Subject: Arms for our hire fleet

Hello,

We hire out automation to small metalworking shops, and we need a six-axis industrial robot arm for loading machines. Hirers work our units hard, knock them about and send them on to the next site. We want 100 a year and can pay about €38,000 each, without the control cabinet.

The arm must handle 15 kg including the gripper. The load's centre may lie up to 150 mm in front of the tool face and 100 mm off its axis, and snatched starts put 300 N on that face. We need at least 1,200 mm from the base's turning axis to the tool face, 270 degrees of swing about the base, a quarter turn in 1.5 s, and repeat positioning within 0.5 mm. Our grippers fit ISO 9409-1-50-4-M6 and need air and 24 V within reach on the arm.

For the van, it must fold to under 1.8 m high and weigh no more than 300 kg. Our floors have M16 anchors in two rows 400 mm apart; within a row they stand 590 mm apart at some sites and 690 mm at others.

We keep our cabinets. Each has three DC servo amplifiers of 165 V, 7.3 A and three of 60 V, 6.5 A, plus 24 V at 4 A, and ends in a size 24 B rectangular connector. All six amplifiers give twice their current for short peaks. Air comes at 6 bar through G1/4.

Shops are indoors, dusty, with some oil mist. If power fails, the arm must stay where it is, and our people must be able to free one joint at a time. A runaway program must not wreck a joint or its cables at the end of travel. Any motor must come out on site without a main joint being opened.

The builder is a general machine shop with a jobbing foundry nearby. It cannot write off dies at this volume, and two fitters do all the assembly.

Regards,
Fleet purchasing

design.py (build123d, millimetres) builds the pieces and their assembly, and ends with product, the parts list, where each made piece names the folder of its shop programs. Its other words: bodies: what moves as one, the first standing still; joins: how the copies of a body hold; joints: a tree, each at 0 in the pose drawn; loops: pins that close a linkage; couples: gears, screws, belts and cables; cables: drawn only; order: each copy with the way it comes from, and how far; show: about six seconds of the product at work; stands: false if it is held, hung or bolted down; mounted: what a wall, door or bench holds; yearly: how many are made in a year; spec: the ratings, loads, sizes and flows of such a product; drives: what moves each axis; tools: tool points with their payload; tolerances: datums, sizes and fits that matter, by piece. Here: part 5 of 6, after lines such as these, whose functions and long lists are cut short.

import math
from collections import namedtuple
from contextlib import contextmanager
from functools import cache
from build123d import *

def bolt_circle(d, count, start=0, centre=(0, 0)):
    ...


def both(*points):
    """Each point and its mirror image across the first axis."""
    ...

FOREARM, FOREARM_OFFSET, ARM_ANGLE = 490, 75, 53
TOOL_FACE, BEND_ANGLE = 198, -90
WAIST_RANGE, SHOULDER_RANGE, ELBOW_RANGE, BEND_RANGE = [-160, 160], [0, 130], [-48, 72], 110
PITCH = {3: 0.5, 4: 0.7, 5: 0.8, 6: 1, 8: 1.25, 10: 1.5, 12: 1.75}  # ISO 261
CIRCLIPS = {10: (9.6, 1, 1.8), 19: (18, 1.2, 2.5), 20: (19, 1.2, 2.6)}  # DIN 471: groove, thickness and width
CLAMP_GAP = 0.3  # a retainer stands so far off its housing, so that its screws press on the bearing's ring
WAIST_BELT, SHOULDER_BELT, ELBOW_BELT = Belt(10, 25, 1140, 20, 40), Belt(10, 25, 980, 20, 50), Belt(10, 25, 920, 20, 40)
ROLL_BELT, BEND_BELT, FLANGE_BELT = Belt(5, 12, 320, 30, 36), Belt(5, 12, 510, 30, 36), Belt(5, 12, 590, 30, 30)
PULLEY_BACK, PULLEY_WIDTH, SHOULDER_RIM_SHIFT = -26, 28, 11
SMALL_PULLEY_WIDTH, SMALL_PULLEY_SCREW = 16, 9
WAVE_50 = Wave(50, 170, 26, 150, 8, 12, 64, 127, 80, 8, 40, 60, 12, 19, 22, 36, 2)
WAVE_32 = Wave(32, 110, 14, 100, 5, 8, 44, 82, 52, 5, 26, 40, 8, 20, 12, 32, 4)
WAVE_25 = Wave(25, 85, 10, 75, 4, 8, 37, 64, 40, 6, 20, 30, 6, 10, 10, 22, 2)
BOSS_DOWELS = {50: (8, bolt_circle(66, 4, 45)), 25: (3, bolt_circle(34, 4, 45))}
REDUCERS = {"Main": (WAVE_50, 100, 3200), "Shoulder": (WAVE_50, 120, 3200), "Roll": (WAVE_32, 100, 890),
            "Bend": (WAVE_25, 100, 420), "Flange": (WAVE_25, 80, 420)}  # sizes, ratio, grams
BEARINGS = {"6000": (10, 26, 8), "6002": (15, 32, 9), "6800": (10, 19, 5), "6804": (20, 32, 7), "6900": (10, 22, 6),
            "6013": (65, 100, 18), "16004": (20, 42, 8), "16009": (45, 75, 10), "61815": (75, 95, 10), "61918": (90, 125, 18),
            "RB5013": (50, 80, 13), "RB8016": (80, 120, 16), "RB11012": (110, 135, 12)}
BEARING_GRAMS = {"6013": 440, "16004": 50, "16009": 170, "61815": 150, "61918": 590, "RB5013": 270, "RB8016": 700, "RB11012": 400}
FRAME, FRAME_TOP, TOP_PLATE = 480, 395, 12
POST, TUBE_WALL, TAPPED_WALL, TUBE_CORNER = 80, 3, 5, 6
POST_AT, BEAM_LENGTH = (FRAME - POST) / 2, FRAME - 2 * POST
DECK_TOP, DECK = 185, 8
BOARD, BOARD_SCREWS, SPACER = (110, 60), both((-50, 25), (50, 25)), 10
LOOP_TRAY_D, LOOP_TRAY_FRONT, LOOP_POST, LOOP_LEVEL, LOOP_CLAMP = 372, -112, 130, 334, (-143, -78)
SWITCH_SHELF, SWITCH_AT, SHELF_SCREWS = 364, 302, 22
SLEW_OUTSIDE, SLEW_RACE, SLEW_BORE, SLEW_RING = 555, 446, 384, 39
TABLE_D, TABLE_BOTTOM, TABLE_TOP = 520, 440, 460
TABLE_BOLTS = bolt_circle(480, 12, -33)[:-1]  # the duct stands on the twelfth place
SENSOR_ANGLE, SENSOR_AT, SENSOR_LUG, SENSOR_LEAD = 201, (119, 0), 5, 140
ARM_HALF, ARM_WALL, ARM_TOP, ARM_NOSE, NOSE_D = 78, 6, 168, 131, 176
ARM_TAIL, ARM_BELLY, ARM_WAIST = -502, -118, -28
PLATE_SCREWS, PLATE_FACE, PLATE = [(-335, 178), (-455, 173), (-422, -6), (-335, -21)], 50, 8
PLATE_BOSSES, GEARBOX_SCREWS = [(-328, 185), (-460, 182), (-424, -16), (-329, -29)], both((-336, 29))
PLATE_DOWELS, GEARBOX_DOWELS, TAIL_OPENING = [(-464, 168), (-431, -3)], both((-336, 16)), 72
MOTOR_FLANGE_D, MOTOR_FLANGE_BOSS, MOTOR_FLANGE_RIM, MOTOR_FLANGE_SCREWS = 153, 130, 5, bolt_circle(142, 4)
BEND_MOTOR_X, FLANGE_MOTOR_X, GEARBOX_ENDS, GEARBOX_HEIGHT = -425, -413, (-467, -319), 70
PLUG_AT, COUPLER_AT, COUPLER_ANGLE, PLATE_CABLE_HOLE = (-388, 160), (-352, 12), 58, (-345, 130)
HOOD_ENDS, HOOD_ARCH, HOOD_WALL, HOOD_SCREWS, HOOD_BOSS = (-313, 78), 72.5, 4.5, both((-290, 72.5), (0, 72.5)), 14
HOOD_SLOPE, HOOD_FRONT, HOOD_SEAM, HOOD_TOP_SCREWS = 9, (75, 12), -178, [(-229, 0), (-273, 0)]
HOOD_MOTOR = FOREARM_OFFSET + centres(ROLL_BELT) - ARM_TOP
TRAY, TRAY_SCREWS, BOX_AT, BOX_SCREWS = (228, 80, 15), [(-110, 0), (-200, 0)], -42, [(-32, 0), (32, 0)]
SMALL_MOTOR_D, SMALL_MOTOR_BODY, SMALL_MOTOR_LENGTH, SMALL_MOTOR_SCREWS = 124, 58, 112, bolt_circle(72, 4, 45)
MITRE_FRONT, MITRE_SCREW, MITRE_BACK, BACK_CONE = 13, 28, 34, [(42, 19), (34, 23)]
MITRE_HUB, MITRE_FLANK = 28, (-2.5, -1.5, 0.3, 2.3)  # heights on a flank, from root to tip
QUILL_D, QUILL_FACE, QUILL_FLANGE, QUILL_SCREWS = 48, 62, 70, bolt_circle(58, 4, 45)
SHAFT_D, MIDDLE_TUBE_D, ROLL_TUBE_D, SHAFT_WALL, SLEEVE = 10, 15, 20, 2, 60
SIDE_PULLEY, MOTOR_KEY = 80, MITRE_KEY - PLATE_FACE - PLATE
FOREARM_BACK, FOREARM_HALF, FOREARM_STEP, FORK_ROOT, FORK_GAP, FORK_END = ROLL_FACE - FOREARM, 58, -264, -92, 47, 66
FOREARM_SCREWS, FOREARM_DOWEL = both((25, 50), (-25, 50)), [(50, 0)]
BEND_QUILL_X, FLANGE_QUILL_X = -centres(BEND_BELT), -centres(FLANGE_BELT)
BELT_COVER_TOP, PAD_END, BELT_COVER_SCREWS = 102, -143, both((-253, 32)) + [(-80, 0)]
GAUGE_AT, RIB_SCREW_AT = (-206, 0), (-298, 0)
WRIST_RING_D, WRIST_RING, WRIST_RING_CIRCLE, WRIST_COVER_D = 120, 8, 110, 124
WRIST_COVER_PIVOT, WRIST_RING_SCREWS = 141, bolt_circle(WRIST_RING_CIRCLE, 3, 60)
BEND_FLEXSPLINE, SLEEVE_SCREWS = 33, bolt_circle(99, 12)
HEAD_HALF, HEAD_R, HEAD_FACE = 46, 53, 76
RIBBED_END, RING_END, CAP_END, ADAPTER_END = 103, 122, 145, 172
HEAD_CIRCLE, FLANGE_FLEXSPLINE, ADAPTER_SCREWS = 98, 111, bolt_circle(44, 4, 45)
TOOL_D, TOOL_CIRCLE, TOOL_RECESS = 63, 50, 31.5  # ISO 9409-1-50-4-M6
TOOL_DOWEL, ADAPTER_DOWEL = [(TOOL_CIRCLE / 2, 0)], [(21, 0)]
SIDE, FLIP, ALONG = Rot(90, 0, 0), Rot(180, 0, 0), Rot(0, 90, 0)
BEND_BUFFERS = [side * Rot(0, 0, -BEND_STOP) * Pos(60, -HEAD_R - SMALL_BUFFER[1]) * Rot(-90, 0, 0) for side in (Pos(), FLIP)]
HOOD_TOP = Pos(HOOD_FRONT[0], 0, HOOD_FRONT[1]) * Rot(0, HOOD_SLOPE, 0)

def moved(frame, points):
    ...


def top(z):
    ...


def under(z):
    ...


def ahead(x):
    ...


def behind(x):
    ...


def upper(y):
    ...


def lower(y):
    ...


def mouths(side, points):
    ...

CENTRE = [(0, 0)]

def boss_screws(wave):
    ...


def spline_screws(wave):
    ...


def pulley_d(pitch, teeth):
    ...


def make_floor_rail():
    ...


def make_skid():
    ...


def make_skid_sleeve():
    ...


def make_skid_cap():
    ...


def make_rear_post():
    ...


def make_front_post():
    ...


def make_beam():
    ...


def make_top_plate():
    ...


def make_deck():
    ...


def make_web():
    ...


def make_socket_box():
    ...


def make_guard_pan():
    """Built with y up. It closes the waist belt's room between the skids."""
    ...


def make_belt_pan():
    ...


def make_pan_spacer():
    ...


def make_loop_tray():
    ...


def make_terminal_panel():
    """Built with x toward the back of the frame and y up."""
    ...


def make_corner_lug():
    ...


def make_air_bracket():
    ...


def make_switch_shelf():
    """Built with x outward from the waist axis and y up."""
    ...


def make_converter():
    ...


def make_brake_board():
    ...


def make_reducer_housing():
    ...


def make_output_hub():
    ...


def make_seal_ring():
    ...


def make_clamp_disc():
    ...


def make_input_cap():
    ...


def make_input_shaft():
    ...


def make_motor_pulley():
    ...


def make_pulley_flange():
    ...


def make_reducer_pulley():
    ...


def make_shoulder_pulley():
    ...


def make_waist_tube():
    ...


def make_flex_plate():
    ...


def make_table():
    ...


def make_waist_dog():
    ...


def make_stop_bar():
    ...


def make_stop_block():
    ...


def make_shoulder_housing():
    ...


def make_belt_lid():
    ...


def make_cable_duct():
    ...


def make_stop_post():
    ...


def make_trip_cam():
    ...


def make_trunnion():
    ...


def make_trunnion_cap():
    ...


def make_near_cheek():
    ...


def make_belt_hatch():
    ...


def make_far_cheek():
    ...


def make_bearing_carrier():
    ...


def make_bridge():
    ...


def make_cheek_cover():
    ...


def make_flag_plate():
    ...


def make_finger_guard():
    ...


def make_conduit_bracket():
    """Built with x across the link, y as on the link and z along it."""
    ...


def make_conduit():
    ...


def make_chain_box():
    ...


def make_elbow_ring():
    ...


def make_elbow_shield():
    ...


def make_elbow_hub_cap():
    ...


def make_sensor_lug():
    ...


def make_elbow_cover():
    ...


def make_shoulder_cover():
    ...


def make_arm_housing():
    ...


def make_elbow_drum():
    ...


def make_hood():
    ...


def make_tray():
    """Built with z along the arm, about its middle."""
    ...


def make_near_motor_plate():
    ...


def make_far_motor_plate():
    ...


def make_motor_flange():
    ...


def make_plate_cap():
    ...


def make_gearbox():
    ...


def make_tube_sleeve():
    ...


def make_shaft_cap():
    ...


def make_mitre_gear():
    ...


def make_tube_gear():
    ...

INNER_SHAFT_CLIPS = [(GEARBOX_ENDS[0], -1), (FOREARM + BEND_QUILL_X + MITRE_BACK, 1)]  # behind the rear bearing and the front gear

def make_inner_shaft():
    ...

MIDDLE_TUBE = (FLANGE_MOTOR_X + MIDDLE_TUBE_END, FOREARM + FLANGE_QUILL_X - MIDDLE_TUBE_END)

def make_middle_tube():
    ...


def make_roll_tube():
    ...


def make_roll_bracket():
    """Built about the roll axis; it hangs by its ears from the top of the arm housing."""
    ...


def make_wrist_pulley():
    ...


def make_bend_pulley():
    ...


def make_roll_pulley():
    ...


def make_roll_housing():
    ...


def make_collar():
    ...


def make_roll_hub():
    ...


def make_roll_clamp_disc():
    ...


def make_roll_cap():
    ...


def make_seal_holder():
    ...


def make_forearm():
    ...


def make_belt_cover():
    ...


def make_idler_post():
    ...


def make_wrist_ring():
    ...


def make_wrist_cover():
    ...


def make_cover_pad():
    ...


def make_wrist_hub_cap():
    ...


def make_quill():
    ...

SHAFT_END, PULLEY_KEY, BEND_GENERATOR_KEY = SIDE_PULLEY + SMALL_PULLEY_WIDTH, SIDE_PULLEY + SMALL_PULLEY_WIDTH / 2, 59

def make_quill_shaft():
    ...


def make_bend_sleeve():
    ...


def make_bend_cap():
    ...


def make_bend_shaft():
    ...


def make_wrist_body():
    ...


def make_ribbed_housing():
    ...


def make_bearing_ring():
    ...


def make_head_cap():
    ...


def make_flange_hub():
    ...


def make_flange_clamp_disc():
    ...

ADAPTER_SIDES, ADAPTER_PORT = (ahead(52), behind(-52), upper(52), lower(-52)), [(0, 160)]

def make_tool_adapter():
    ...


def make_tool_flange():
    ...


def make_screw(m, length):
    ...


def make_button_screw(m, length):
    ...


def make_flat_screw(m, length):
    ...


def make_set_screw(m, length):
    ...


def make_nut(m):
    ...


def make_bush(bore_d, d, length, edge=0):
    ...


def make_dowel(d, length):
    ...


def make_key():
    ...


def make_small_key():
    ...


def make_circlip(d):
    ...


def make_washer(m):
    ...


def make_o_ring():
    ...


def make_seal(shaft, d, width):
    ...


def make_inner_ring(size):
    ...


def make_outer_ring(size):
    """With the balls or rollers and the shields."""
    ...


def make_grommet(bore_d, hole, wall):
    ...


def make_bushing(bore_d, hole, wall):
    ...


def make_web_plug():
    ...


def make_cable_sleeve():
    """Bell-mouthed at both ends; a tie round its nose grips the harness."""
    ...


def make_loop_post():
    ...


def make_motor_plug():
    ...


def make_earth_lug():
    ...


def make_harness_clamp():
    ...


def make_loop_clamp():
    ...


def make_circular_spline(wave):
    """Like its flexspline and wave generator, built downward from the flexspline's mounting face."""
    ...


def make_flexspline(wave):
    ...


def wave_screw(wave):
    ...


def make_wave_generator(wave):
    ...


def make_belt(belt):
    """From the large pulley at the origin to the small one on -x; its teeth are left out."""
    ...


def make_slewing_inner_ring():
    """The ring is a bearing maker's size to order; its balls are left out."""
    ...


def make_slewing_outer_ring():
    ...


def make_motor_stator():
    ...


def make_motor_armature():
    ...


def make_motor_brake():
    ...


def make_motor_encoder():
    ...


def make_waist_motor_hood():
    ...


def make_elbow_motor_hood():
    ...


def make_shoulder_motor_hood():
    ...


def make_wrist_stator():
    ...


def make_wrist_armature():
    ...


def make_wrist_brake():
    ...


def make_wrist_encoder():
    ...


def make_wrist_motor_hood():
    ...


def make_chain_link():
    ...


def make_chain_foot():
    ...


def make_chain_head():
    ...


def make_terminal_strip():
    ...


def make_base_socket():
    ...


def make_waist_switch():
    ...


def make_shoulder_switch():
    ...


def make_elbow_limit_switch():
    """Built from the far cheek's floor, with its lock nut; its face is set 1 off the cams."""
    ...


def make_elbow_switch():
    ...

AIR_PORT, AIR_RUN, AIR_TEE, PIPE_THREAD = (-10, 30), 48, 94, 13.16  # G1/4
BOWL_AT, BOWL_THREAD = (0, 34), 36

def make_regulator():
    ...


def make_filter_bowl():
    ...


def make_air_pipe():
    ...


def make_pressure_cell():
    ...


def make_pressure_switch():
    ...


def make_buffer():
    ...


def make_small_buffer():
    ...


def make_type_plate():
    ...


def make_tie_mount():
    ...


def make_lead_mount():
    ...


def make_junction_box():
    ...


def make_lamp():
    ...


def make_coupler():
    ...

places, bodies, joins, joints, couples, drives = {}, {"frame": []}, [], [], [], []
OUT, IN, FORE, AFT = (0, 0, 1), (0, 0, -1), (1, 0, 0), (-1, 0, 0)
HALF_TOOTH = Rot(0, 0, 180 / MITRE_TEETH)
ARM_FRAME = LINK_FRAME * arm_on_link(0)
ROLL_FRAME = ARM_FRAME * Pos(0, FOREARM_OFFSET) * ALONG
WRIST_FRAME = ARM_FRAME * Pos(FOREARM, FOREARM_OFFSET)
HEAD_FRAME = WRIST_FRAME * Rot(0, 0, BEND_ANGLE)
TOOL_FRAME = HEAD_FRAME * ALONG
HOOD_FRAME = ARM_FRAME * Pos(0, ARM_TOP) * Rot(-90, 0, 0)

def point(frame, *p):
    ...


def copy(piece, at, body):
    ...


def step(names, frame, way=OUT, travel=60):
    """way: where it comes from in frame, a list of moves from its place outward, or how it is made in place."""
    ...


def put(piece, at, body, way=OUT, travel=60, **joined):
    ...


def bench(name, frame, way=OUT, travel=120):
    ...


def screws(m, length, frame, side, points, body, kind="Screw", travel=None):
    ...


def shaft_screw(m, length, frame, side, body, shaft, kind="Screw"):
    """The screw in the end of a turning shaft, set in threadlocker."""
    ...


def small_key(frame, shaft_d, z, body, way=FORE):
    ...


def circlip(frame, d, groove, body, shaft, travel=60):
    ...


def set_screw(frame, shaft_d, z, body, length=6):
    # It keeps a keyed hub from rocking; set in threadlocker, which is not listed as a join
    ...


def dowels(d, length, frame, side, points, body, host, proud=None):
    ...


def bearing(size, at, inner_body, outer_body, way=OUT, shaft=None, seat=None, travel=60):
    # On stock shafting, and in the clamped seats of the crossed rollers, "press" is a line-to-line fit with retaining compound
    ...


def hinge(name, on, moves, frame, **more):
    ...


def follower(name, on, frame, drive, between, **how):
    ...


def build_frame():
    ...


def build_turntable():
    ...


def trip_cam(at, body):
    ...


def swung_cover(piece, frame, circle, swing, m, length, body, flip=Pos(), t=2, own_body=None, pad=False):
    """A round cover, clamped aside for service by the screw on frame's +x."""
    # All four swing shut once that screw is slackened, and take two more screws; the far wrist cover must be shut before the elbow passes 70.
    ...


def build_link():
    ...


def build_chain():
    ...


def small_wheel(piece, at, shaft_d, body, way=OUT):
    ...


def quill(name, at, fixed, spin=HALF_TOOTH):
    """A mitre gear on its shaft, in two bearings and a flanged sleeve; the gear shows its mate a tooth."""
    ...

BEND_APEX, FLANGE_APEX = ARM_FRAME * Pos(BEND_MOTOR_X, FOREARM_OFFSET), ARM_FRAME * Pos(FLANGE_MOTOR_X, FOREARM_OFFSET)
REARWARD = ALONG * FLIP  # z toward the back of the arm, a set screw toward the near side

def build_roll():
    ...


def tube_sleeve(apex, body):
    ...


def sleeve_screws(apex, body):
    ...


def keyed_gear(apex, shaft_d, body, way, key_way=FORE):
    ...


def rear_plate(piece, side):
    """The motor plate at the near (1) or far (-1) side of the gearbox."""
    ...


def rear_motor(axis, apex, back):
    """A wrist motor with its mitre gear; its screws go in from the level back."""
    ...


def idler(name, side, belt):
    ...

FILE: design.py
def build_wrist():
    wrist, tool, roll = WRIST_FRAME, TOOL_FRAME, ROLL_FRAME
    bend_apex, flange_apex = wrist * Pos(BEND_QUILL_X, 0), wrist * Pos(FLANGE_QUILL_X, 0)
    outside, on_gearbox, tail = PLATE_FACE + PLATE, ARM_FRAME * Pos(0, FOREARM_OFFSET), BEND_APEX * REARWARD
    dowels(5, 16, ARM_FRAME, under(-PLATE_FACE), PLATE_DOWELS, "arm", "Arm housing-1")
    rear_plate("Far motor plate", -1)
    screws(6, 20, ARM_FRAME, under(-outside), PLATE_SCREWS, "arm")
    with bench("gearbox", ARM_FRAME, [(-14, 0, 0), (0, 0, 150)]):
        gearbox = put("Gearbox", on_gearbox, "arm")
        rear_tube_ring = tube_sleeve(FLANGE_APEX * ALONG, "arm")
        sleeve_screws(FLANGE_APEX * ALONG, "arm")
    dowels(5, 16, on_gearbox, under(-PLATE_FACE), GEARBOX_DOWELS, "arm", gearbox, PLATE)
    screws(6, 20, on_gearbox, under(-outside), GEARBOX_SCREWS, "arm")
    with bench("forearm", wrist, FORE, 680):
        forearm = put("Forearm", wrist, "forearm")
        for face in BEND_BUFFERS:
            put("Small buffer", wrist * face, "forearm")
        with bench("long shafts", roll, IN, 260):
            tube_ring = tube_sleeve(flange_apex * REARWARD, "forearm")
            with bench("middle tube", roll, IN, 200):
                tube = put("Middle tube", roll, "middle tube", press=[tube_ring, rear_tube_ring])
                put("Tube bush", roll * Pos(0, 0, MIDDLE_TUBE[0]), "middle tube", IN, press=tube)
                put("Tube bush", roll * Pos(0, 0, MIDDLE_TUBE[1] - 10), "middle tube", press=tube)
            tube_gear = keyed_gear(flange_apex * REARWARD, MIDDLE_TUBE_D, "middle tube", IN)
            shaft = put("Inner shaft", roll, "inner shaft", IN, 900)
            shaft_gear = keyed_gear(bend_apex * ALONG * Rot(0, 0, 180), SHAFT_D, "inner shaft", OUT)
            circlip(roll, SHAFT_D, INNER_SHAFT_CLIPS[1], "inner shaft", shaft)
        sleeve_screws(flange_apex * REARWARD, "forearm")
        bearing("6900", wrist * Pos(FORK_ROOT - 10, 0) * ALONG, "inner shaft", "forearm", OUT, shaft, forearm, 200)
    for y, z in FOREARM_SCREWS:
        put("Screw M8x20", wrist * Pos(FOREARM_BACK + 9, y, z) * ALONG, "forearm", [(0, 0, 22), (-z, 0, 0)])
    # The rear gears go onto the ends of the standing shafts, through the opening in the arm's tail
    rear_tube_gear = keyed_gear(FLANGE_APEX * ALONG, MIDDLE_TUBE_D, "middle tube", IN, [(6, 0, 0), (0, 0, -20), (80, 0, 0)])
    rear_shaft_gear = keyed_gear(tail, SHAFT_D, "inner shaft", OUT, [(6, 0, 0), (0, 0, 80)])
    _, rear_ring = bearing("6000", tail * Pos(0, 0, MITRE_BACK), "inner shaft", "arm", OUT, shaft)
    circlip(roll, SHAFT_D, INNER_SHAFT_CLIPS[0], "inner shaft", shaft)
    put("Shaft cap", tail, "arm", press=rear_ring)
    screws(4, 12, tail, top(BEND_MOTOR_X - GEARBOX_ENDS[0] + 2.5), QUILL_SCREWS, "arm")
    put("Tail plug", roll * Pos(0, 0, ARM_TAIL) * FLIP, "arm", press="Arm housing-1")
    with bench("bend motor", BEND_APEX):
        rear_plate("Near motor plate", 1)
        bend_motor, bend_pinion = rear_motor("bend", BEND_APEX, PLATE_FACE)
    screws(6, 20, ARM_FRAME, top(outside), PLATE_SCREWS + moved(Pos(0, FOREARM_OFFSET), GEARBOX_SCREWS), "arm")
    with bench("flange motor", FLANGE_APEX * FLIP):
        put("Motor flange", FLANGE_APEX * FLIP, "arm")
        flange_motor, flange_pinion = rear_motor("flange", FLANGE_APEX * FLIP, PLATE_FACE + CLAMP_GAP)
    screws(5, 12, FLANGE_APEX * FLIP, top(outside + MOTOR_FLANGE_RIM), MOTOR_FLANGE_SCREWS, "arm", travel=130)

    bend_gear = quill("bend cross shaft", bend_apex, "forearm")
    flange_gear = quill("flange cross shaft", flange_apex * FLIP, "forearm")
    flange_wave, bend_wave = tool * Pos(0, 0, FLANGE_FLEXSPLINE), Pos(0, 0, BEND_FLEXSPLINE) * FLIP
    with bench("wrist body", wrist, FORE, 150):
        head = put("Wrist body", HEAD_FRAME, "head")
        bearing("61815", wrist * Pos(0, 0, HEAD_HALF - 10), "forearm", "head", seat=head)
        far_ring, _ = bearing("16009", wrist * Pos(0, 0, -HEAD_HALF), "forearm", "head", IN, seat=head)
        head_gear = quill("flange input", tool, "head")
    pivot_gear = quill("pivot shaft", wrist * FLIP, "forearm", spin=Pos())
    pivot_quill, pivot_shaft = (f"{piece}-{len(places[piece])}" for piece in ("Quill", "Quill shaft"))
    joins.append([far_ring, pivot_quill, "press"])
    put("Bend sleeve", wrist, "forearm")  # it slides into the near bearing; the far one locates the head
    screws(4, 12, wrist, top(66), SLEEVE_SCREWS, "forearm")  # tightened once the head swings freely
    with bench("bend flexspline", wrist, OUT, 60):
        bend_flexspline = put("Bend flexspline", HEAD_FRAME * bend_wave, "head")
        dowels(3, 10, HEAD_FRAME * bend_wave, top(0), BOSS_DOWELS[WAVE_25.size][1], "head", bend_flexspline, 4.5)
    screws(6, 16, HEAD_FRAME * bend_wave, under(-WAVE_25.boss_t), boss_screws(WAVE_25), "head")
    put("Bend circular spline", wrist * bend_wave, "forearm", IN)
    with bench("bend shaft", wrist):
        bend_shaft = put("Bend shaft", wrist, "bend input")
        small_key(wrist, SHAFT_D, BEND_GENERATOR_KEY, "bend input")
        bend_generator = put("Bend wave generator", wrist * bend_wave, "bend input", IN)
        set_screw(wrist * bend_wave, SHAFT_D, wave_screw(WAVE_25), "bend input")
        with bench("bend cap", wrist, OUT, 40):
            cap = put("Bend cap", wrist, "forearm")
            bearing("6800", wrist * Pos(0, 0, 70), "bend input", "forearm", IN, bend_shaft, cap)
        bearing("6800", wrist * Pos(0, 0, 28), "bend input", "head", IN, bend_shaft)  # its outer ring slides into the wrist body
    put("Seal 10x17x3", wrist * Pos(0, 0, 76), "forearm", press=cap)
    screws(4, 20, wrist, top(74.5), spline_screws(WAVE_25), "forearm")
    small_key(wrist, SHAFT_D, PULLEY_KEY, "bend input")

    flange_generator = put("Flange wave generator", flange_wave * HALF_TOOTH, "flange input")
    set_screw(flange_wave * HALF_TOOTH, SHAFT_D, wave_screw(WAVE_25), "flange input")
    with bench("ribbed housing", tool):
        put("Ribbed housing", tool, "head")
        put("Flange circular spline", flange_wave, "head", IN)
        screws(4, 20, flange_wave, under(-WAVE_25.length), spline_screws(WAVE_25), "head")
    seat = put("Bearing ring", tool, "head")
    with bench("flange hub", tool):
        hub = put("Flange hub", tool, "flange")
        dowels(6, 14, tool, top(CAP_END + 1), ADAPTER_DOWEL, "flange", hub)
        bearing("RB5013", tool * Pos(0, 0, 114), "flange", "head", IN, hub, seat)
        put("Flange clamp disc", flange_wave, "flange", IN)
        flange_flexspline = put("Flange flexspline", flange_wave, "flange", IN)
        screws(6, 16, flange_wave, under(-WAVE_25.boss_t), boss_screws(WAVE_25), "flange")
    cap = put("Head cap", tool, "head")
    put("Seal 60x75x8", tool * Pos(0, 0, 136), "head", press=cap)
    screws(5, 40, tool, top(CAP_END - 10), bolt_circle(HEAD_CIRCLE, 4), "head")  # tightened while the reducer turns, which centres the rings
    screws(5, 70, tool, top(CAP_END - 10), bolt_circle(HEAD_CIRCLE, 4, 45), "head")
    with bench("tool adapter", tool):
        adapter = put("Tool adapter", tool, "flange")
        dowels(6, 14, tool, top(ADAPTER_END), TOOL_DOWEL, "flange", adapter)
        for side in ADAPTER_SIDES:  # blanking screws
            screws(8, 12, tool, side, ADAPTER_PORT, "flange", "Set screw")
    screws(5, 16, tool, top(ADAPTER_END - 18), ADAPTER_SCREWS, "flange")
    put("Tool flange", tool, "flange")
    screws(5, 16, tool, top(TOOL_FACE - 19), bolt_circle(TOOL_CIRCLE, 4)[1:], "flange")

    pulley, band = Pos(0, 0, SIDE_PULLEY), Pos(0, 0, SIDE_PULLEY + 3)
    bend_wheels = [small_wheel("Wrist pulley", bend_apex * HALF_TOOTH * pulley, SHAFT_D, "bend cross shaft"),
                   small_wheel("Bend pulley", wrist * pulley, SHAFT_D, "bend input")]
    flange_wheels = [small_wheel("Wrist pulley", flange_apex * FLIP * HALF_TOOTH * pulley, SHAFT_D, "flange cross shaft"),
                     small_wheel("Wrist pulley", wrist * FLIP * pulley, SHAFT_D, "pivot shaft")]
    bend_band, flange_band = put("Bend belt", wrist * band, "forearm"), put("Flange belt", wrist * FLIP * band, "forearm")
    bend_idler, flange_idler = idler("bend idler", wrist, BEND_BELT), idler("flange idler", wrist * FLIP, FLANGE_BELT)
    for side, x in ((wrist, FLANGE_QUILL_X - MITRE_SCREW), (wrist * FLIP, BEND_QUILL_X + MITRE_SCREW)):  # keep the gears' grease off the belts
        put("Plug", side * Pos(x, 0, QUILL_FACE - 6), "forearm", travel=10, press=forearm)
    for side, shaft_body, shaft, cover, swing in ((wrist, "bend input", bend_shaft, "Wrist cover", 180),
                                                  (wrist * FLIP, "pivot shaft", pivot_shaft, "Far wrist cover", 150)):
        put("Belt cover", side, "forearm")
        screws(4, 45, side, top(BELT_COVER_TOP - 4), BELT_COVER_SCREWS, "forearm")
        put("Wrist hub cap", side * Pos(0, 0, SHAFT_END), shaft_body)
        shaft_screw(4, 12, side, top(SHAFT_END + 5), shaft_body, shaft)
        seat = side * Pos(0, 0, BELT_COVER_TOP)
        put("Wrist ring", seat, "forearm")
        screws(4, 12, seat, top(WRIST_RING - 4.5), WRIST_RING_SCREWS, "forearm")
        swung_cover(cover, seat * Pos(0, 0, WRIST_RING) * Rot(0, 0, WRIST_COVER_PIVOT), WRIST_RING_CIRCLE, swing, 4, 8, "forearm", pad=True)
        trip_cam(side * Pos(*GAUGE_AT, BELT_COVER_TOP + 5), "forearm")  # an anvil for the gauge that zeroes the roll
    screws(6, 10, wrist, top(60), [RIB_SCREW_AT], "forearm")

    hinge("bend", "forearm", "head", wrist * FLIP, range=[BEND_ANGLE - BEND_RANGE, BEND_ANGLE + BEND_RANGE])
    follower("bend input", "forearm", wrist * Pos(0, 0, 70) * FLIP, "bend", [bend_generator, bend_flexspline], ratio=-REDUCERS["Bend"][1], unit=True)
    journal = Pos(0, 0, MITRE_BACK + 4)
    follower("bend cross shaft", "forearm", bend_apex * journal, "bend input", bend_wheels, belt=bend_band)
    follower("bend idler", "forearm", bend_idler[0], "bend cross shaft", [bend_idler[1], bend_wheels[0]], belt=bend_band)
    follower("inner shaft", "forearm", bend_apex * ALONG * journal, "bend cross shaft", [shaft_gear, bend_gear], ratio=-1)
    follower("bend rotor", "arm", BEND_APEX * Pos(0, 0, 80), "inner shaft", [bend_pinion, rear_shaft_gear], ratio=1)
    drives.append({"joint": "bend", "by": bend_motor, "rated": 80, "peak": 160, "speed": 150, "brake": True, "with": "roll"})
    hinge("flange", "head", "flange", tool * Pos(0, 0, 120), range=[-270, 270])
    follower("flange input", "head", tool * journal, "flange", [flange_generator, flange_flexspline], ratio=-REDUCERS["Flange"][1], unit=True)
    follower("pivot shaft", "head", wrist * FLIP * journal, "flange input", [pivot_gear, head_gear], ratio=-1)
    follower("flange cross shaft", "forearm", flange_apex * FLIP * journal, "pivot shaft", flange_wheels, belt=flange_band)
    follower("flange idler", "forearm", flange_idler[0], "flange cross shaft", [flange_idler[1], flange_wheels[0]], belt=flange_band)
    follower("middle tube", "forearm", flange_apex * REARWARD * journal, "flange cross shaft", [tube_gear, flange_gear], ratio=-1)
    follower("flange rotor", "arm", FLANGE_APEX * FLIP * Pos(0, 0, 80), "middle tube", [flange_pinion, rear_tube_gear], ratio=1)
    drives.append({"joint": "flange", "by": flange_motor, "rated": 45, "peak": 90, "speed": 220, "brake": True, "with": "bend"})


def build_fittings():
    put("Hood", HOOD_FRAME, "arm", travel=80)
    screws(4, 20, HOOD_FRAME, top(HOOD_BOSS - 1), HOOD_SCREWS, "arm")
    screws(4, 6, HOOD_FRAME, top(HOOD_MOTOR + HOOD_ARCH), HOOD_TOP_SCREWS, "arm", "Button screw")
    slope = HOOD_FRAME * HOOD_TOP
    put("Tray", slope * Pos(-TRAY[0] / 2, 0) * Plane.YZ.location, "arm", (0, 1, 0))
    screws(4, 6, slope, top(2), TRAY_SCREWS, "arm", "Button screw")
    box = slope * Pos(BOX_AT, 0, 2)
    step([copy("Junction box", box, "arm"), copy("Lamp", box, "arm")], box)
    screws(4, 40, box, top(34), BOX_SCREWS, "arm")
    plate = ARM_FRAME * Pos(0, 0, PLATE_FACE + PLATE)
    put("Plate cap", plate * Pos(*PLUG_AT), "arm", travel=140)
    screws(5, 16, plate, top(9), [PLUG_AT], "arm")
    put("Coupler", plate * Pos(*COUPLER_AT) * Rot(0, 0, COUPLER_ANGLE), "arm", travel=140)
    screws(5, 35, plate, top(30), [COUPLER_AT], "arm")
    for k, x in ((2, -POST_AT + 18), (4, POST_AT - 18)):
        put("Tie mount", Pos(x, -FRAME / 2 - TUBE_WALL, 70) * SIDE * Rot(0, 0, 45), "frame", glue=f"Skid cap-{k}")

def copies(piece, solid):
    return [at * solid for at in places[piece]]


build_frame()
build_turntable()
build_link()
build_roll()
build_wrist()
CHAIN_LOOP = build_chain()
build_fittings()

if __name__ == "__main__":
    assembly = Compound(children=[
        *copies("Top plate", make_top_plate()),  # Top plate
        *copies("Rear post", make_rear_post()),  # Rear post
        *copies("Front post", make_front_post()),  # Front post
        *copies("Beam", make_beam()),  # Beam
        *copies("Switch shelf", make_switch_shelf()),  # Switch shelf
        *copies("Skid", make_skid()),  # Skid
        *copies("Skid sleeve", make_skid_sleeve()),  # Skid sleeve
        *copies("Skid cap", make_skid_cap()),  # Skid cap
        *copies("Terminal panel", make_terminal_panel()),  # Terminal panel
        *copies("Web", make_web()),  # Web
        *copies("Deck", make_deck()),  # Deck
        *copies("Floor rail", make_floor_rail()),  # Floor rail
        *copies("Corner lug", make_corner_lug()),  # Corner lug
        *copies("Harness clamp", make_harness_clamp()),  # Harness clamp
        *copies("Terminal strip", make_terminal_strip()),  # Terminal strip
        *copies("Spacer", make_bush(3.2, 6, SPACER)),  # Spacer
        *copies("Brake board", make_brake_board()),  # Brake board
        *copies("Converter", make_converter()),  # Converter
        *copies("Socket box", make_socket_box()),  # Socket box
        *copies("Web plug", make_web_plug()),  # Web plug
        *copies("Base socket", make_base_socket()),  # Base socket
        *copies("Earth lug", make_earth_lug()),  # Earth lug
        *copies("Reducer housing", make_reducer_housing()),  # Reducer housing
        *copies("Output hub", make_output_hub()),  # Output hub
        *copies("Seal ring", make_seal_ring()),  # Seal ring
        *copies("Clamp disc", make_clamp_disc()),  # Clamp disc
        *copies("Main flexspline", make_flexspline(WAVE_50)),  # Main flexspline
        *copies("O-ring", make_o_ring()),  # O-ring
        *copies("Main circular spline", make_circular_spline(WAVE_50)),  # Main circular spline
        *copies("Input shaft", make_input_shaft()),  # Input shaft
        *copies("Key", make_key()),  # Key
        *copies("Main wave generator", make_wave_generator(WAVE_50)),  # Main wave generator
        *copies("Input cap", make_input_cap()),  # Input cap
        *copies("Reducer pulley", make_reducer_pulley()),  # Reducer pulley
        *copies("Pulley flange", make_pulley_flange()),  # Pulley flange
        *copies("Motor stator", make_motor_stator()),  # Motor stator
        *copies("Motor armature", make_motor_armature()),  # Motor armature
        *copies("Motor brake", make_motor_brake()),  # Motor brake
        *copies("Motor encoder", make_motor_encoder()),  # Motor encoder
        *copies("Waist motor hood", make_waist_motor_hood()),  # Waist motor hood
        *copies("Motor plug", make_motor_plug()),  # Motor plug
        *copies("Motor pulley", make_motor_pulley()),  # Motor pulley
        *copies("Waist belt", make_belt(WAIST_BELT)),  # Waist belt
        *copies("Loop post", make_loop_post()),  # Loop post
        *copies("Loop tray", make_loop_tray()),  # Loop tray
        *copies("Loop clamp", make_loop_clamp()),  # Loop clamp
        *copies("Stop block", make_stop_block()),  # Stop block
        *copies("Waist tube", make_waist_tube()),  # Waist tube
        *copies("Cable sleeve", make_cable_sleeve()),  # Cable sleeve
        *copies("Flex plate", make_flex_plate()),  # Flex plate
        *copies("Slewing inner ring", make_slewing_inner_ring()),  # Slewing inner ring
        *copies("Slewing outer ring", make_slewing_outer_ring()),  # Slewing outer ring
        *copies("Waist switch", make_waist_switch()),  # Waist switch
        *copies("Air bracket", make_air_bracket()),  # Air bracket
        *copies("Regulator", make_regulator()),  # Regulator
        *copies("Filter bowl", make_filter_bowl()),  # Filter bowl
        *copies("Air pipe", make_air_pipe()),  # Air pipe
        *copies("Pressure cell", make_pressure_cell()),  # Pressure cell
        *copies("Pressure switch", make_pressure_switch()),  # Pressure switch
        *copies("Table", make_table()),  # Table
        *copies("Trip cam", make_trip_cam()),  # Trip cam
        *copies("Shoulder housing", make_shoulder_housing()),  # Shoulder housing
        *copies("Stop post", make_stop_post()),  # Stop post
        *copies("Cable duct", make_cable_duct()),  # Cable duct
        *copies("Stop bar", make_stop_bar()),  # Stop bar
        *copies("Buffer", make_buffer()),  # Buffer
        *copies("Waist dog", make_waist_dog()),  # Waist dog
        *copies("Pan spacer", make_pan_spacer()),  # Pan spacer
        *copies("Belt pan", make_belt_pan()),  # Belt pan
        *copies("Guard pan", make_guard_pan()),  # Guard pan
        *copies("Shoulder flexspline", make_flexspline(WAVE_50)),  # Shoulder flexspline
        *copies("Shoulder circular spline", make_circular_spline(WAVE_50)),  # Shoulder circular spline
        *copies("Shoulder wave generator", make_wave_generator(WAVE_50)),  # Shoulder wave generator
        *copies("Shoulder pulley", make_shoulder_pulley()),  # Shoulder pulley
        *copies("Shoulder motor hood", make_shoulder_motor_hood()),  # Shoulder motor hood
        *copies("Shoulder belt", make_belt(SHOULDER_BELT)),  # Shoulder belt
        *copies("Belt lid", make_belt_lid()),  # Belt lid
        *copies("Shoulder switch", make_shoulder_switch()),  # Shoulder switch
        *copies("Trunnion", make_trunnion()),  # Trunnion
        *copies("Near cheek", make_near_cheek()),  # Near cheek
        *copies("Chain box", make_chain_box()),  # Chain box
        *copies("Elbow hub cap", make_elbow_hub_cap()),  # Elbow hub cap
        *copies("Elbow motor hood", make_elbow_motor_hood()),  # Elbow motor hood
        *copies("Elbow belt", make_belt(ELBOW_BELT)),  # Elbow belt
        *copies("Belt hatch", make_belt_hatch()),  # Belt hatch
        *copies("Finger guard", make_finger_guard()),  # Finger guard
        *copies("Arm housing", make_arm_housing()),  # Arm housing
        *copies("Elbow drum", make_elbow_drum()),  # Elbow drum
        *copies("Bridge", make_bridge()),  # Bridge
        *copies("Far cheek", make_far_cheek()),  # Far cheek
        *copies("Bearing carrier", make_bearing_carrier()),  # Bearing carrier
        *copies("Trunnion cap", make_trunnion_cap()),  # Trunnion cap
        *copies("Elbow limit switch", make_elbow_limit_switch()),  # Elbow limit switch
        *copies("Cheek cover", make_cheek_cover()),  # Cheek cover
        *copies("Flag plate", make_flag_plate()),  # Flag plate
        *copies("Conduit bracket", make_conduit_bracket()),  # Conduit bracket
        *copies("Conduit", make_conduit()),  # Conduit
        *copies("Elbow ring", make_elbow_ring()),  # Elbow ring
        *copies("Elbow shield", make_elbow_shield()),  # Elbow shield
        *copies("Wiper", make_seal(95, 105.4, 5)),  # Wiper
        *copies("Sensor lug", make_sensor_lug()),  # Sensor lug
        *copies("Elbow switch", make_elbow_switch()),  # Elbow switch
        *copies("Elbow cover", make_elbow_cover()),  # Elbow cover
        *copies("Shoulder cover", make_shoulder_cover()),  # Shoulder cover
        *copies("Tie mount", make_tie_mount()),  # Tie mount
        *copies("Lead mount", make_lead_mount()),  # Lead mount
        *copies("Type plate", make_type_plate()),  # Type plate
        *copies("Roll housing", make_roll_housing()),  # Roll housing
        *copies("Roll hub", make_roll_hub()),  # Roll hub
        *copies("Roll clamp disc", make_roll_clamp_disc()),  # Roll clamp disc
        *copies("Roll flexspline", make_flexspline(WAVE_32)),  # Roll flexspline
        *copies("Roll circular spline", make_circular_spline(WAVE_32)),  # Roll circular spline
        *copies("Roll tube", make_roll_tube()),  # Roll tube
        *copies("Roll cap", make_roll_cap()),  # Roll cap
        *copies("Seal holder", make_seal_holder()),  # Seal holder
        *copies("Small key", make_small_key()),  # Small key
        *copies("Roll wave generator", make_wave_generator(WAVE_32)),  # Roll wave generator
        *copies("Collar", make_collar()),  # Collar
        *copies("Roll pulley", make_roll_pulley()),  # Roll pulley
        *copies("Roll bracket", make_roll_bracket()),  # Roll bracket
        *copies("Wrist stator", make_wrist_stator()),  # Wrist stator
        *copies("Wrist armature", make_wrist_armature()),  # Wrist armature
        *copies("Wrist brake", make_wrist_brake()),  # Wrist brake
        *copies("Wrist encoder", make_wrist_encoder()),  # Wrist encoder
        *copies("Wrist motor hood", make_wrist_motor_hood()),  # Wrist motor hood
        *copies("Wrist motor plug", make_motor_plug()),  # Wrist motor plug
        *copies("Wrist pulley", make_wrist_pulley()),  # Wrist pulley
        *copies("Roll belt", make_belt(ROLL_BELT)),  # Roll belt
        *copies("Far motor plate", make_far_motor_plate()),  # Far motor plate
        *copies("Gearbox", make_gearbox()),  # Gearbox
        *copies("Tube sleeve", make_tube_sleeve()),  # Tube sleeve
        *copies("Forearm", make_forearm()),  # Forearm
        *copies("Small buffer", make_small_buffer()),  # Small buffer
        *copies("Middle tube", make_middle_tube()),  # Middle tube
        *copies("Tube bush", make_bush(SHAFT_D + 0.06, 12, 10)),  # Tube bush
        *copies("Tube gear", make_tube_gear()),  # Tube gear
        *copies("Inner shaft", make_inner_shaft()),  # Inner shaft
        *copies("Mitre gear", make_mitre_gear()),  # Mitre gear
        *copies("Shaft cap", make_shaft_cap()),  # Shaft cap
        *copies("Tail plug", make_bushing(0, TAIL_OPENING, ARM_WALL)),  # Tail plug
        *copies("Near motor plate", make_near_motor_plate()),  # Near motor plate
        *copies("Motor flange", make_motor_flange()),  # Motor flange
        *copies("Quill", make_quill()),  # Quill
        *copies("Quill shaft", make_quill_shaft()),  # Quill shaft
        *copies("Wrist body", make_wrist_body()),  # Wrist body
        *copies("Bend sleeve", make_bend_sleeve()),  # Bend sleeve
        *copies("Bend flexspline", make_flexspline(WAVE_25)),  # Bend flexspline
        *copies("Bend circular spline", make_circular_spline(WAVE_25)),  # Bend circular spline
        *copies("Bend shaft", make_bend_shaft()),  # Bend shaft
        *copies("Bend wave generator", make_wave_generator(WAVE_25)),  # Bend wave generator
        *copies("Bend cap", make_bend_cap()),  # Bend cap
        *copies("Flange wave generator", make_wave_generator(WAVE_25)),  # Flange wave generator
        *copies("Ribbed housing", make_ribbed_housing()),  # Ribbed housing
        *copies("Flange circular spline", make_circular_spline(WAVE_25)),  # Flange circular spline
        *copies("Bearing ring", make_bearing_ring()),  # Bearing ring
        *copies("Flange hub", make_flange_hub()),  # Flange hub
        *copies("Flange clamp disc", make_flange_clamp_disc()),  # Flange clamp disc
        *copies("Flange flexspline", make_flexspline(WAVE_25)),  # Flange flexspline
        *copies("Head cap", make_head_cap()),  # Head cap
        *copies("Tool adapter", make_tool_adapter()),  # Tool adapter
        *copies("Tool flange", make_tool_flange()),  # Tool flange
        *copies("Bend pulley", make_bend_pulley()),  # Bend pulley
        *copies("Bend belt", make_belt(BEND_BELT)),  # Bend belt
        *copies("Flange belt", make_belt(FLANGE_BELT)),  # Flange belt
        *copies("Idler post", make_idler_post()),  # Idler post
        *copies("Plug", make_bush(0, 9.2, 6, 1)),  # Plug
        *copies("Belt cover", make_belt_cover()),  # Belt cover
        *copies("Wrist hub cap", make_wrist_hub_cap()),  # Wrist hub cap
        *copies("Wrist ring", make_wrist_ring()),  # Wrist ring
        *copies("Wrist cover", make_wrist_cover()),  # Wrist cover
        *copies("Cover pad", make_cover_pad()),  # Cover pad
        *copies("Far wrist cover", make_wrist_cover()),  # Far wrist cover
        *copies("Chain foot", make_chain_foot()),  # Chain foot
        *copies("Chain link", make_chain_link()),  # Chain link
        *copies("Chain head", make_chain_head()),  # Chain head
        *copies("Hood", make_hood()),  # Hood
        *copies("Tray", make_tray()),  # Tray
        *copies("Junction box", make_junction_box()),  # Junction box
        *copies("Lamp", make_lamp()),  # Lamp
        *copies("Plate cap", make_plate_cap()),  # Plate cap
        *copies("Coupler", make_coupler()),  # Coupler
        *copies("Inner ring 16004", make_inner_ring("16004")),  # Inner ring 16004
        *copies("Outer ring 16004", make_outer_ring("16004")),  # Outer ring 16004
        *copies("Inner ring 16009", make_inner_ring("16009")),  # Inner ring 16009
        *copies("Outer ring 16009", make_outer_ring("16009")),  # Outer ring 16009
        *copies("Inner ring 6000", make_inner_ring("6000")),  # Inner ring 6000
        *copies("Outer ring 6000", make_outer_ring("6000")),  # Outer ring 6000
        *copies("Inner ring 6002", make_inner_ring("6002")),  # Inner ring 6002
        *copies("Outer ring 6002", make_outer_ring("6002")),  # Outer ring 6002
        *copies("Inner ring 6013", make_inner_ring("6013")),  # Inner ring 6013
        *copies("Outer ring 6013", make_outer_ring("6013")),  # Outer ring 6013
        *copies("Inner ring 61815", make_inner_ring("61815")),  # Inner ring 61815
        *copies("Outer ring 61815", make_outer_ring("61815")),  # Outer ring 61815
        *copies("Inner ring 61918", make_inner_ring("61918")),  # Inner ring 61918
        *copies("Outer ring 61918", make_outer_ring("61918")),  # Outer ring 61918
        *copies("Inner ring 6800", make_inner_ring("6800")),  # Inner ring 6800
        *copies("Outer ring 6800", make_outer_ring("6800")),  # Outer ring 6800
        *copies("Inner ring 6804", make_inner_ring("6804")),  # Inner ring 6804
        *copies("Outer ring 6804", make_outer_ring("6804")),  # Outer ring 6804
        *copies("Inner ring 6900", make_inner_ring("6900")),  # Inner ring 6900
        *copies("Outer ring 6900", make_outer_ring("6900")),  # Outer ring 6900
        *copies("Inner ring RB11012", make_inner_ring("RB11012")),  # Inner ring RB11012
        *copies("Outer ring RB11012", make_outer_ring("RB11012")),  # Outer ring RB11012
        *copies("Inner ring RB5013", make_inner_ring("RB5013")),  # Inner ring RB5013
        *copies("Outer ring RB5013", make_outer_ring("RB5013")),  # Outer ring RB5013
        *copies("Inner ring RB8016", make_inner_ring("RB8016")),  # Inner ring RB8016
        *copies("Outer ring RB8016", make_outer_ring("RB8016")),  # Outer ring RB8016
        *copies("Bushing 7x14x8", make_bushing(7, 14, 8)),  # Bushing 7x14x8
        *copies("Bushing 33x40x8", make_bushing(33, 40, 8)),  # Bushing 33x40x8
        *copies("Circlip 10", make_circlip(10)),  # Circlip 10
        *copies("Circlip 19", make_circlip(19)),  # Circlip 19
        *copies("Circlip 20", make_circlip(20)),  # Circlip 20
        *copies("Dowel 3x10", make_dowel(3, 10)),  # Dowel 3x10
        *copies("Dowel 5x16", make_dowel(5, 16)),  # Dowel 5x16
        *copies("Dowel 6x14", make_dowel(6, 14)),  # Dowel 6x14
        *copies("Dowel 8x16", make_dowel(8, 16)),  # Dowel 8x16
        *copies("Dowel 8x20", make_dowel(8, 20)),  # Dowel 8x20
        *copies("Grommet 6x14x2", make_grommet(6, 14, 2)),  # Grommet 6x14x2
        *copies("Nut M4", make_nut(4)),  # Nut M4
        *copies("Nut M5", make_nut(5)),  # Nut M5
        *copies("Nut M12", make_nut(12)),  # Nut M12
        *copies("Seal 10x17x3", make_seal(10, 17, 3)),  # Seal 10x17x3
        *copies("Seal 15x24x5", make_seal(15, 24, 5)),  # Seal 15x24x5
        *copies("Seal 20x28x4", make_seal(20, 28, 4)),  # Seal 20x28x4
        *copies("Seal 20x30x4", make_seal(20, 30, 4)),  # Seal 20x30x4
        *copies("Seal 60x75x8", make_seal(60, 75, 8)),  # Seal 60x75x8
        *copies("Seal 90x110x8", make_seal(90, 110, 8)),  # Seal 90x110x8
        *copies("Seal 125x150x8", make_seal(125, 150, 8)),  # Seal 125x150x8
        *copies("Washer M8", make_washer(8)),  # Washer M8
        *copies("Washer M12", make_washer(12)),  # Washer M12
        *copies("Button screw M4x6", make_button_screw(4, 6)),  # Button screw M4x6
        *copies("Button screw M4x8", make_button_screw(4, 8)),  # Button screw M4x8
        *copies("Button screw M4x10", make_button_screw(4, 10)),  # Button screw M4x10
        *copies("Button screw M5x8", make_button_screw(5, 8)),  # Button screw M5x8
        *copies("Button screw M5x12", make_button_screw(5, 12)),  # Button screw M5x12
        *copies("Button screw M6x16", make_button_screw(6, 16)),  # Button screw M6x16
        *copies("Flat screw M4x10", make_flat_screw(4, 10)),  # Flat screw M4x10
        *copies("Flat screw M4x16", make_flat_screw(4, 16)),  # Flat screw M4x16
        *copies("Flat screw M5x10", make_flat_screw(5, 10)),  # Flat screw M5x10
        *copies("Flat screw M5x12", make_flat_screw(5, 12)),  # Flat screw M5x12
        *copies("Flat screw M5x16", make_flat_screw(5, 16)),  # Flat screw M5x16
        *copies("Screw M3x16", make_screw(3, 16)),  # Screw M3x16
        *copies("Screw M4x10", make_screw(4, 10)),  # Screw M4x10
        *copies("Screw M4x12", make_screw(4, 12)),  # Screw M4x12
        *copies("Screw M4x16", make_screw(4, 16)),  # Screw M4x16
        *copies("Screw M4x20", make_screw(4, 20)),  # Screw M4x20
        *copies("Screw M4x30", make_screw(4, 30)),  # Screw M4x30
        *copies("Screw M4x40", make_screw(4, 40)),  # Screw M4x40
        *copies("Screw M4x45", make_screw(4, 45)),  # Screw M4x45
        *copies("Screw M4x70", make_screw(4, 70)),  # Screw M4x70
        *copies("Screw M5x8", make_screw(5, 8)),  # Screw M5x8
        *copies("Screw M5x10", make_screw(5, 10)),  # Screw M5x10
        *copies("Screw M5x12", make_screw(5, 12)),  # Screw M5x12
        *copies("Screw M5x16", make_screw(5, 16)),  # Screw M5x16
        *copies("Screw M5x20", make_screw(5, 20)),  # Screw M5x20
        *copies("Screw M5x30", make_screw(5, 30)),  # Screw M5x30
        *copies("Screw M5x35", make_screw(5, 35)),  # Screw M5x35
        *copies("Screw M5x40", make_screw(5, 40)),  # Screw M5x40
        *copies("Screw M5x60", make_screw(5, 60)),  # Screw M5x60
        *copies("Screw M5x65", make_screw(5, 65)),  # Screw M5x65
        *copies("Screw M5x70", make_screw(5, 70)),  # Screw M5x70
        *copies("Screw M6x8", make_screw(6, 8)),  # Screw M6x8
        *copies("Screw M6x10", make_screw(6, 10)),  # Screw M6x10
        *copies("Screw M6x12", make_screw(6, 12)),  # Screw M6x12
        *copies("Screw M6x16", make_screw(6, 16)),  # Screw M6x16
        *copies("Screw M6x20", make_screw(6, 20)),  # Screw M6x20
        *copies("Screw M6x30", make_screw(6, 30)),  # Screw M6x30
        *copies("Screw M6x70", make_screw(6, 70)),  # Screw M6x70
        *copies("Screw M8x10", make_screw(8, 10)),  # Screw M8x10
        *copies("Screw M8x20", make_screw(8, 20)),  # Screw M8x20
        *copies("Screw M8x25", make_screw(8, 25)),  # Screw M8x25
        *copies("Screw M8x30", make_screw(8, 30)),  # Screw M8x30
        *copies("Screw M8x35", make_screw(8, 35)),  # Screw M8x35
        *copies("Screw M8x45", make_screw(8, 45)),  # Screw M8x45
        *copies("Screw M8x70", make_screw(8, 70)),  # Screw M8x70
        *copies("Screw M8x100", make_screw(8, 100)),  # Screw M8x100
        *copies("Screw M8x110", make_screw(8, 110)),  # Screw M8x110
        *copies("Screw M10x16", make_screw(10, 16)),  # Screw M10x16
        *copies("Screw M10x25", make_screw(10, 25)),  # Screw M10x25
        *copies("Screw M10x35", make_screw(10, 35)),  # Screw M10x35
        *copies("Screw M10x45", make_screw(10, 45)),  # Screw M10x45
        *copies("Screw M12x25", make_screw(12, 25)),  # Screw M12x25
        *copies("Screw M12x40", make_screw(12, 40)),  # Screw M12x40
        *copies("Screw M12x110", make_screw(12, 110)),  # Screw M12x110
        *copies("Screw M12x220", make_screw(12, 220)),  # Screw M12x220
        *copies("Set screw M4x6", make_set_screw(4, 6)),  # Set screw M4x6
        *copies("Set screw M4x8", make_set_screw(4, 8)),  # Set screw M4x8
        *copies("Set screw M4x12", make_set_screw(4, 12)),  # Set screw M4x12
        *copies("Set screw M8x12", make_set_screw(8, 12)),  # Set screw M8x12
    ])

# ================================================================ Materials, finishes and bought parts
ORANGE, BLACK, SILVER, GREY = "#f98c06 paint", "#141414 paint", "#c4c6ca paint", "#85878a paint"
HARD_COAT = "dark grey anodised aluminium"  # where a seal's lip runs
MADE = {
    ("mild steel S235", "#7a4026 paint"): ["Floor rail"],
    ("mild steel S235", BLACK): ["Skid", "Skid sleeve", "Skid cap", "Front post", "Rear post", "Beam", "Top plate", "Deck", "Web", "Terminal panel", "Switch shelf"],
    ("mild steel S235", "zinc steel"): ["Corner lug", "Air bracket", "Pulley flange", "Sensor lug", "Pan spacer"],
    ("mild steel S235", "blackened steel"): ["Trip cam", "Waist dog", "Stop bar", "Stop block"],
    ("steel C45", "blackened steel"): ["Clamp disc", "Roll clamp disc", "Flange clamp disc"],
    ("steel C45", "steel"): ["Output hub", "Input shaft", "Quill shaft", "Bend shaft", "Bend sleeve", "Flange hub", "Tool flange"],
    ("hardened shaft steel", "steel"): ["Inner shaft", "Middle tube", "Roll tube"],
    ("steel DC01", BLACK): ["Elbow cover"],
    ("structural steel S355", "blackened steel"): ["Flex plate"],
    ("aluminium A356", ORANGE): ["Shoulder housing", "Cable duct", "Near cheek", "Far cheek", "Bridge", "Arm housing", "Forearm", "Belt cover"],
    ("aluminium A356", BLACK): ["Hood"],
    ("aluminium 5052-H32", ORANGE): ["Cheek cover", "Belt hatch", "Shoulder cover", "Wrist cover", "Tray"],
    ("aluminium 5052-H32", BLACK): ["Belt lid", "Belt pan", "Guard pan", "Loop tray"],
    ("aluminium 5052-H32", "aluminium"): ["Flag plate", "Finger guard", "Far wrist cover"],
    ("aluminium 6061-T6", ORANGE): ["Table", "Stop post", "Chain box", "Roll housing"],
    ("aluminium 6061-T6", BLACK): ["Collar", "Tool adapter", "Wrist hub cap", "Socket box"],
    ("aluminium 6061-T6", "#4c4d52 paint"): ["Elbow shield", "Head cap"],
    ("aluminium 6061-T6", HARD_COAT): ["Elbow hub cap"],
    ("aluminium 7075-T6", HARD_COAT): ["Roll hub"],
    ("aluminium 6061-T6", GREY): ["Bearing ring"],
    ("aluminium 6061-T6", "aluminium"): ["Reducer housing", "Seal ring", "Input cap", "Trunnion cap",
                                         "Bearing carrier", "Conduit bracket", "Conduit", "Elbow ring", "Near motor plate", "Far motor plate", "Plate cap", "Gearbox", "Tube sleeve",
                                         "Shaft cap", "Roll bracket", "Motor flange", "Seal holder", "Roll cap", "Wrist ring", "Quill", "Bend cap",
                                         "Wrist body", "Ribbed housing"],
    ("aluminium 7075-T6", "aluminium"): ["Waist tube", "Trunnion", "Elbow drum", "Idler post"],
    ("rubber NBR", "black rubber"): ["Cover pad"],
    ("FR4", "green plastic"): ["Brake board"],
}


def threads(side, points, d, depth, pitch=None, male=False):
    return [{"male": male, "d": d, "pitch": pitch or PITCH[d], "from": point(at), "to": point(at, 0, 0, -depth)} for at in mouths(side, points)]


def unit(name, finish, material, grams=None, tapped_holes=None):
    return {"bought": name, "finish": finish, "material": material, **({"grams": grams} if grams else {}), **({"threads": tapped_holes} if tapped_holes else {})}


MAIN_MOTOR = "disc DC servo motor 165 V 7.3 A 3.2 Nm 3000 rpm, with 24 V brake 6 Nm, tachometer, geared multi-turn absolute encoder and keyed plug"
WRIST_MOTOR = "disc DC servo motor 60 V 6.5 A 1 Nm 3000 rpm, with 24 V brake 1.5 Nm, tachometer, geared multi-turn absolute encoder and keyed plug"
SLEWING_RING, CABLE_CHAIN = "four-point slewing ring bearing 384 x 555 x 45", "steel cable chain 40 x 44, pitch 22, with end brackets"
FILTER, PRESSURE, BEACON = "air filter regulator G1/4 10 bar, with 6 mm push-in outlet", "pressure switch G1/4 24 V", "junction box with air coupling, tool socket and signal lamp 24 V 3 W"
BOUGHT = {
    "Motor stator": unit(MAIN_MOTOR, SILVER, "aluminium", 7300),
    "Motor armature": unit(MAIN_MOTOR, "copper", "steel", 950, threads(under(PULLEY_BACK - PULLEY_WIDTH + 0.5), CENTRE, 6, 16)),
    "Motor brake": unit(MAIN_MOTOR, "blackened steel", "steel", 700),
    "Motor encoder": unit(MAIN_MOTOR, "black plastic", "aluminium", 220),
    "Waist motor hood": unit(MAIN_MOTOR, SILVER, "aluminium", 1100),
    "Shoulder motor hood": unit(MAIN_MOTOR, SILVER, "aluminium", 1300),
    "Elbow motor hood": unit(MAIN_MOTOR, SILVER, "aluminium", 800),
    "Motor plug": unit(MAIN_MOTOR, "zinc steel", "brass", 20),
    "Wrist motor plug": unit(WRIST_MOTOR, "zinc steel", "brass", 20),
    "Wrist stator": unit(WRIST_MOTOR, SILVER, "aluminium", 2500, threads(under(0), SMALL_MOTOR_SCREWS, 5, 11)),
    "Wrist armature": unit(WRIST_MOTOR, "copper", "steel", 220),
    "Wrist brake": unit(WRIST_MOTOR, "blackened steel", "steel", 200),
    "Wrist encoder": unit(WRIST_MOTOR, "black plastic", "aluminium", 100),
    "Wrist motor hood": unit(WRIST_MOTOR, SILVER, "aluminium", 250),
    "Slewing inner ring": unit(SLEWING_RING, "steel", "steel", 10500),
    "Slewing outer ring": unit(SLEWING_RING, "#5d4c3e paint", "steel", 23500, threads(top(TABLE_BOTTOM), TABLE_BOLTS, 12, SLEW_RING)),
    "Chain link": unit(CABLE_CHAIN, "zinc steel", "steel"),
    "Chain foot": unit(CABLE_CHAIN, "zinc steel", "steel"),
    "Chain head": unit(CABLE_CHAIN, "zinc steel", "steel"),
    "Terminal strip": unit("terminal strip, 42 three-deck terminals 500 V 24 A with earth feet, on a 35 mm rail", "#d8c3a0 plastic", "PA6", 700),
    "Base socket": unit("rectangular connector size 24 B, 108 pins 250 V 10 A and earth, in a bulkhead housing with lid", "#a9abae paint", "aluminium", 380),
    "Waist switch": unit("inductive limit switch 24 V with an 8 mm face, senses steel at 4 mm", "#18181a plastic", "PA6", 400, threads(under(0), both((0, SHELF_SCREWS)), 5, 11)),
    "Shoulder switch": unit("inductive limit switch 24 V, block with an 8 mm face, senses steel at 4 mm", "#55565a plastic", "PA6", 70),
    "Elbow limit switch": unit("inductive limit switch 24 V, M5, senses steel at 1.5 mm", "steel", "steel", 6, threads(top(0), CENTRE, 5, 12, male=True)),
    "Elbow switch": unit("inductive reference switch 24 V, M8, senses at 4 mm", "steel", "steel", 20, threads(top(SENSOR_LUG), CENTRE, 8, 8, male=True)),
    "Regulator": unit(FILTER, "#d9541e paint", "aluminium", 400, threads(ahead(28), [AIR_PORT], PIPE_THREAD, 7, 1.337) + threads(lower(-32), [BOWL_AT], BOWL_THREAD, 10, 1.5)),
    "Filter bowl": unit(FILTER, "black plastic", "PC", 120, threads(lower(-32), [BOWL_AT], BOWL_THREAD, 9, 1.5, True)),
    "Air pipe": unit("pipe fittings G1/4: elbow, tee and socket", "zinc steel", "steel", 330,
                     threads(ahead(28), [AIR_PORT], PIPE_THREAD, 6, 1.337, True) + threads(upper(AIR_PORT[0] + 22), [(AIR_RUN, AIR_TEE)], PIPE_THREAD, 9, 1.337)
                     + threads(top(156), [(AIR_RUN, AIR_PORT[0])], PIPE_THREAD, 12, 1.337)),
    "Pressure cell": unit(PRESSURE, "brass", "brass", 300, threads(top(0), CENTRE, PIPE_THREAD, 7, 1.337, True)),
    "Pressure switch": unit(PRESSURE, "#1f5238 plastic", "PA6", 200),
    "Buffer": unit("stop buffer 30 x 25 of urethane rubber, 90 Shore A, with M8 stud", "#4a4a4e rubber", "rubber", 30, threads(top(0), CENTRE, 8, 9.5, male=True)),
    "Small buffer": unit("stop buffer 25 x 15 of urethane rubber, 90 Shore A, with M6 stud", "#4a4a4e rubber", "rubber", 15, threads(top(0), CENTRE, 6, 8, male=True)),
    "Type plate": unit("self-adhesive type plate 36 x 49", "white plastic", "PC"),
    "Tie mount": unit("self-adhesive cable tie mount 28 x 28", "white plastic", "PA6"),
    "Lead mount": unit("self-adhesive cable tie mount 13 x 13", "white plastic", "PA6"),
    "Junction box": unit(BEACON, "#6d707a plastic", "PC", 130),
    "Lamp": unit(BEACON, "#b3121c plastic", "PC", 35),
    "Coupler": unit("keyed round plug and socket, 3 power pins 20 A and 14 signal pins, with clip", "#2c2c2e plastic", "PA6", 50),
    "Wiper": unit("radial shaft seal 95x105x5, rubber-covered, with dry-running PTFE lip", "#dcdde0 rubber", "rubber NBR"),
    "Tube bush": unit("wrapped plain bush 10 x 12 x 10", "bronze", "bronze"),
    "Plug": unit("sealing plug for an 8 mm hole", "black rubber", "rubber NBR"),
    "Web plug": unit("push-in blanking grommet for a 96 x 24 slot", "black rubber", "rubber"),
    "Cable sleeve": unit("push-in cable grommet 33x44x17 with tie collar", "black rubber", "rubber"),
    "Loop clamp": unit("screw-on cable clamp with 8 mm strap, for the loop", "black plastic", "PA6"),
    "Loop post": unit("hexagon spacer M5 x 130, male and female", "aluminium", "aluminium", None,
                      threads(top(0), CENTRE, 5, DECK, male=True) + threads(top(LOOP_POST), CENTRE, 5, 10)),
    "Earth lug": unit("earth ring terminal DIN 46234 6-2.5", "zinc steel", "copper"),
    "Harness clamp": unit("screw-on cable clamp with 8 mm strap", "black plastic", "PA6"),
    "Spacer": unit("nylon spacer 3.2 x 6 x 10", "white plastic", "PA6"),
    "Converter": unit("potted DC converter, 24 V to 5 V 2 A", "black plastic", "PA6", 60),
    "Key": unit("parallel key DIN 6885 A 6 x 6 x 22", "steel", "steel"),
    "Small key": unit("parallel key DIN 6885 A 3 x 3 x 12", "steel", "steel"),
    "Tail plug": unit(f"push-in blanking grommet for a {TAIL_OPENING} mm hole", "black rubber", "rubber"),
    "Motor pulley": unit("toothed pulley DIN 7721 T10, 20 teeth, flanged, bore 19 H7 with keyway", "aluminium", "aluminium"),
    "Reducer pulley": unit("toothed pulley DIN 7721 T10, 40 teeth, bore 19 H7 with keyway", "aluminium", "aluminium"),
    "Shoulder pulley": unit("toothed pulley DIN 7721 T10, 50 teeth, webbed, bore 19 H7 with keyway", "aluminium", "aluminium"),
    "O-ring": {"bought": "ORING 133x2"},
}
for axis_name, belt_size in (("Waist", WAIST_BELT), ("Shoulder", SHOULDER_BELT), ("Elbow", ELBOW_BELT), ("Roll", ROLL_BELT), ("Bend", BEND_BELT), ("Flange", FLANGE_BELT)):
    BOUGHT[f"{axis_name} belt"] = unit(f"toothed belt {belt_size.width} T{belt_size.pitch}/{belt_size.length}", "black rubber", "TPU")
for piece_name, teeth, bore_d in (("Wrist pulley", BEND_BELT.small, SHAFT_D), ("Bend pulley", BEND_BELT.large, SHAFT_D), ("Roll pulley", ROLL_BELT.large, ROLL_TUBE_D)):
    hub_thread = threads(behind(-pulley_d(5, teeth) / 2 + 2), [(0, SMALL_PULLEY_SCREW)], 4, (pulley_d(5, teeth) - bore_d) / 2 - 2)
    BOUGHT[piece_name] = unit(f"toothed pulley DIN 7721 T5, {teeth} teeth, flanged, bore {bore_d} H7 with keyway", "aluminium", "aluminium", None, hub_thread)
for piece_name, bore_d in (("Mitre gear", SHAFT_D), ("Tube gear", MIDDLE_TUBE_D)):
    hub_thread = threads(behind(-MITRE_HUB / 2), [(0, MITRE_SCREW)], 4, (MITRE_HUB - bore_d) / 2)
    BOUGHT[piece_name] = unit(f"mitre gear module 2, 20 teeth, hardened and lapped in pairs, bore {bore_d} H7 with keyway", "steel", "steel", None, hub_thread)
for size in CIRCLIPS:
    BOUGHT[f"Circlip {size}"] = {**unit(f"circlip DIN 471 {size} x {CIRCLIPS[size][1]}", "blackened steel", "spring steel"), "flexible": True}
for set_name, (wave_size, ratio, grams) in REDUCERS.items():
    reducer = f"strain wave reducer set, size {wave_size.size}, {ratio}:1"
    hub_thread = threads(behind(-wave_size.hub / 2), [(0, wave_screw(wave_size))], 4, (wave_size.hub - wave_size.shaft) / 2)
    BOUGHT[f"{set_name} circular spline"] = unit(reducer, "steel", "steel", round(0.52 * grams))
    BOUGHT[f"{set_name} flexspline"] = unit(reducer, "steel", "steel", round(0.14 * grams))
    BOUGHT[f"{set_name} wave generator"] = unit(reducer, "steel", "steel", round(0.34 * grams), hub_thread)
for size, (bore_d, outside, width) in BEARINGS.items():
    kind = "crossed roller" if size.startswith("RB") else "sealed ball"
    BOUGHT[f"Inner ring {size}"] = BOUGHT[f"Outer ring {size}"] = {"bought": f"BEARING {size}"}
    if size in BEARING_GRAMS:
        for ring_name, share in (("Inner", 0.35), ("Outer", 0.65)):
            BOUGHT[f"{ring_name} ring {size}"] = unit(f"{kind} bearing {size}, {bore_d} x {outside} x {width}", "steel", "steel", round(share * BEARING_GRAMS[size]))
STANDARDS = {"Screw": "ISO4762", "Button screw": "ISO7380", "Flat screw": "ISO10642", "Set screw": "ISO4026", "Dowel": "ISO2338", "Nut": "ISO4032",
             "Washer": "ISO7089"}
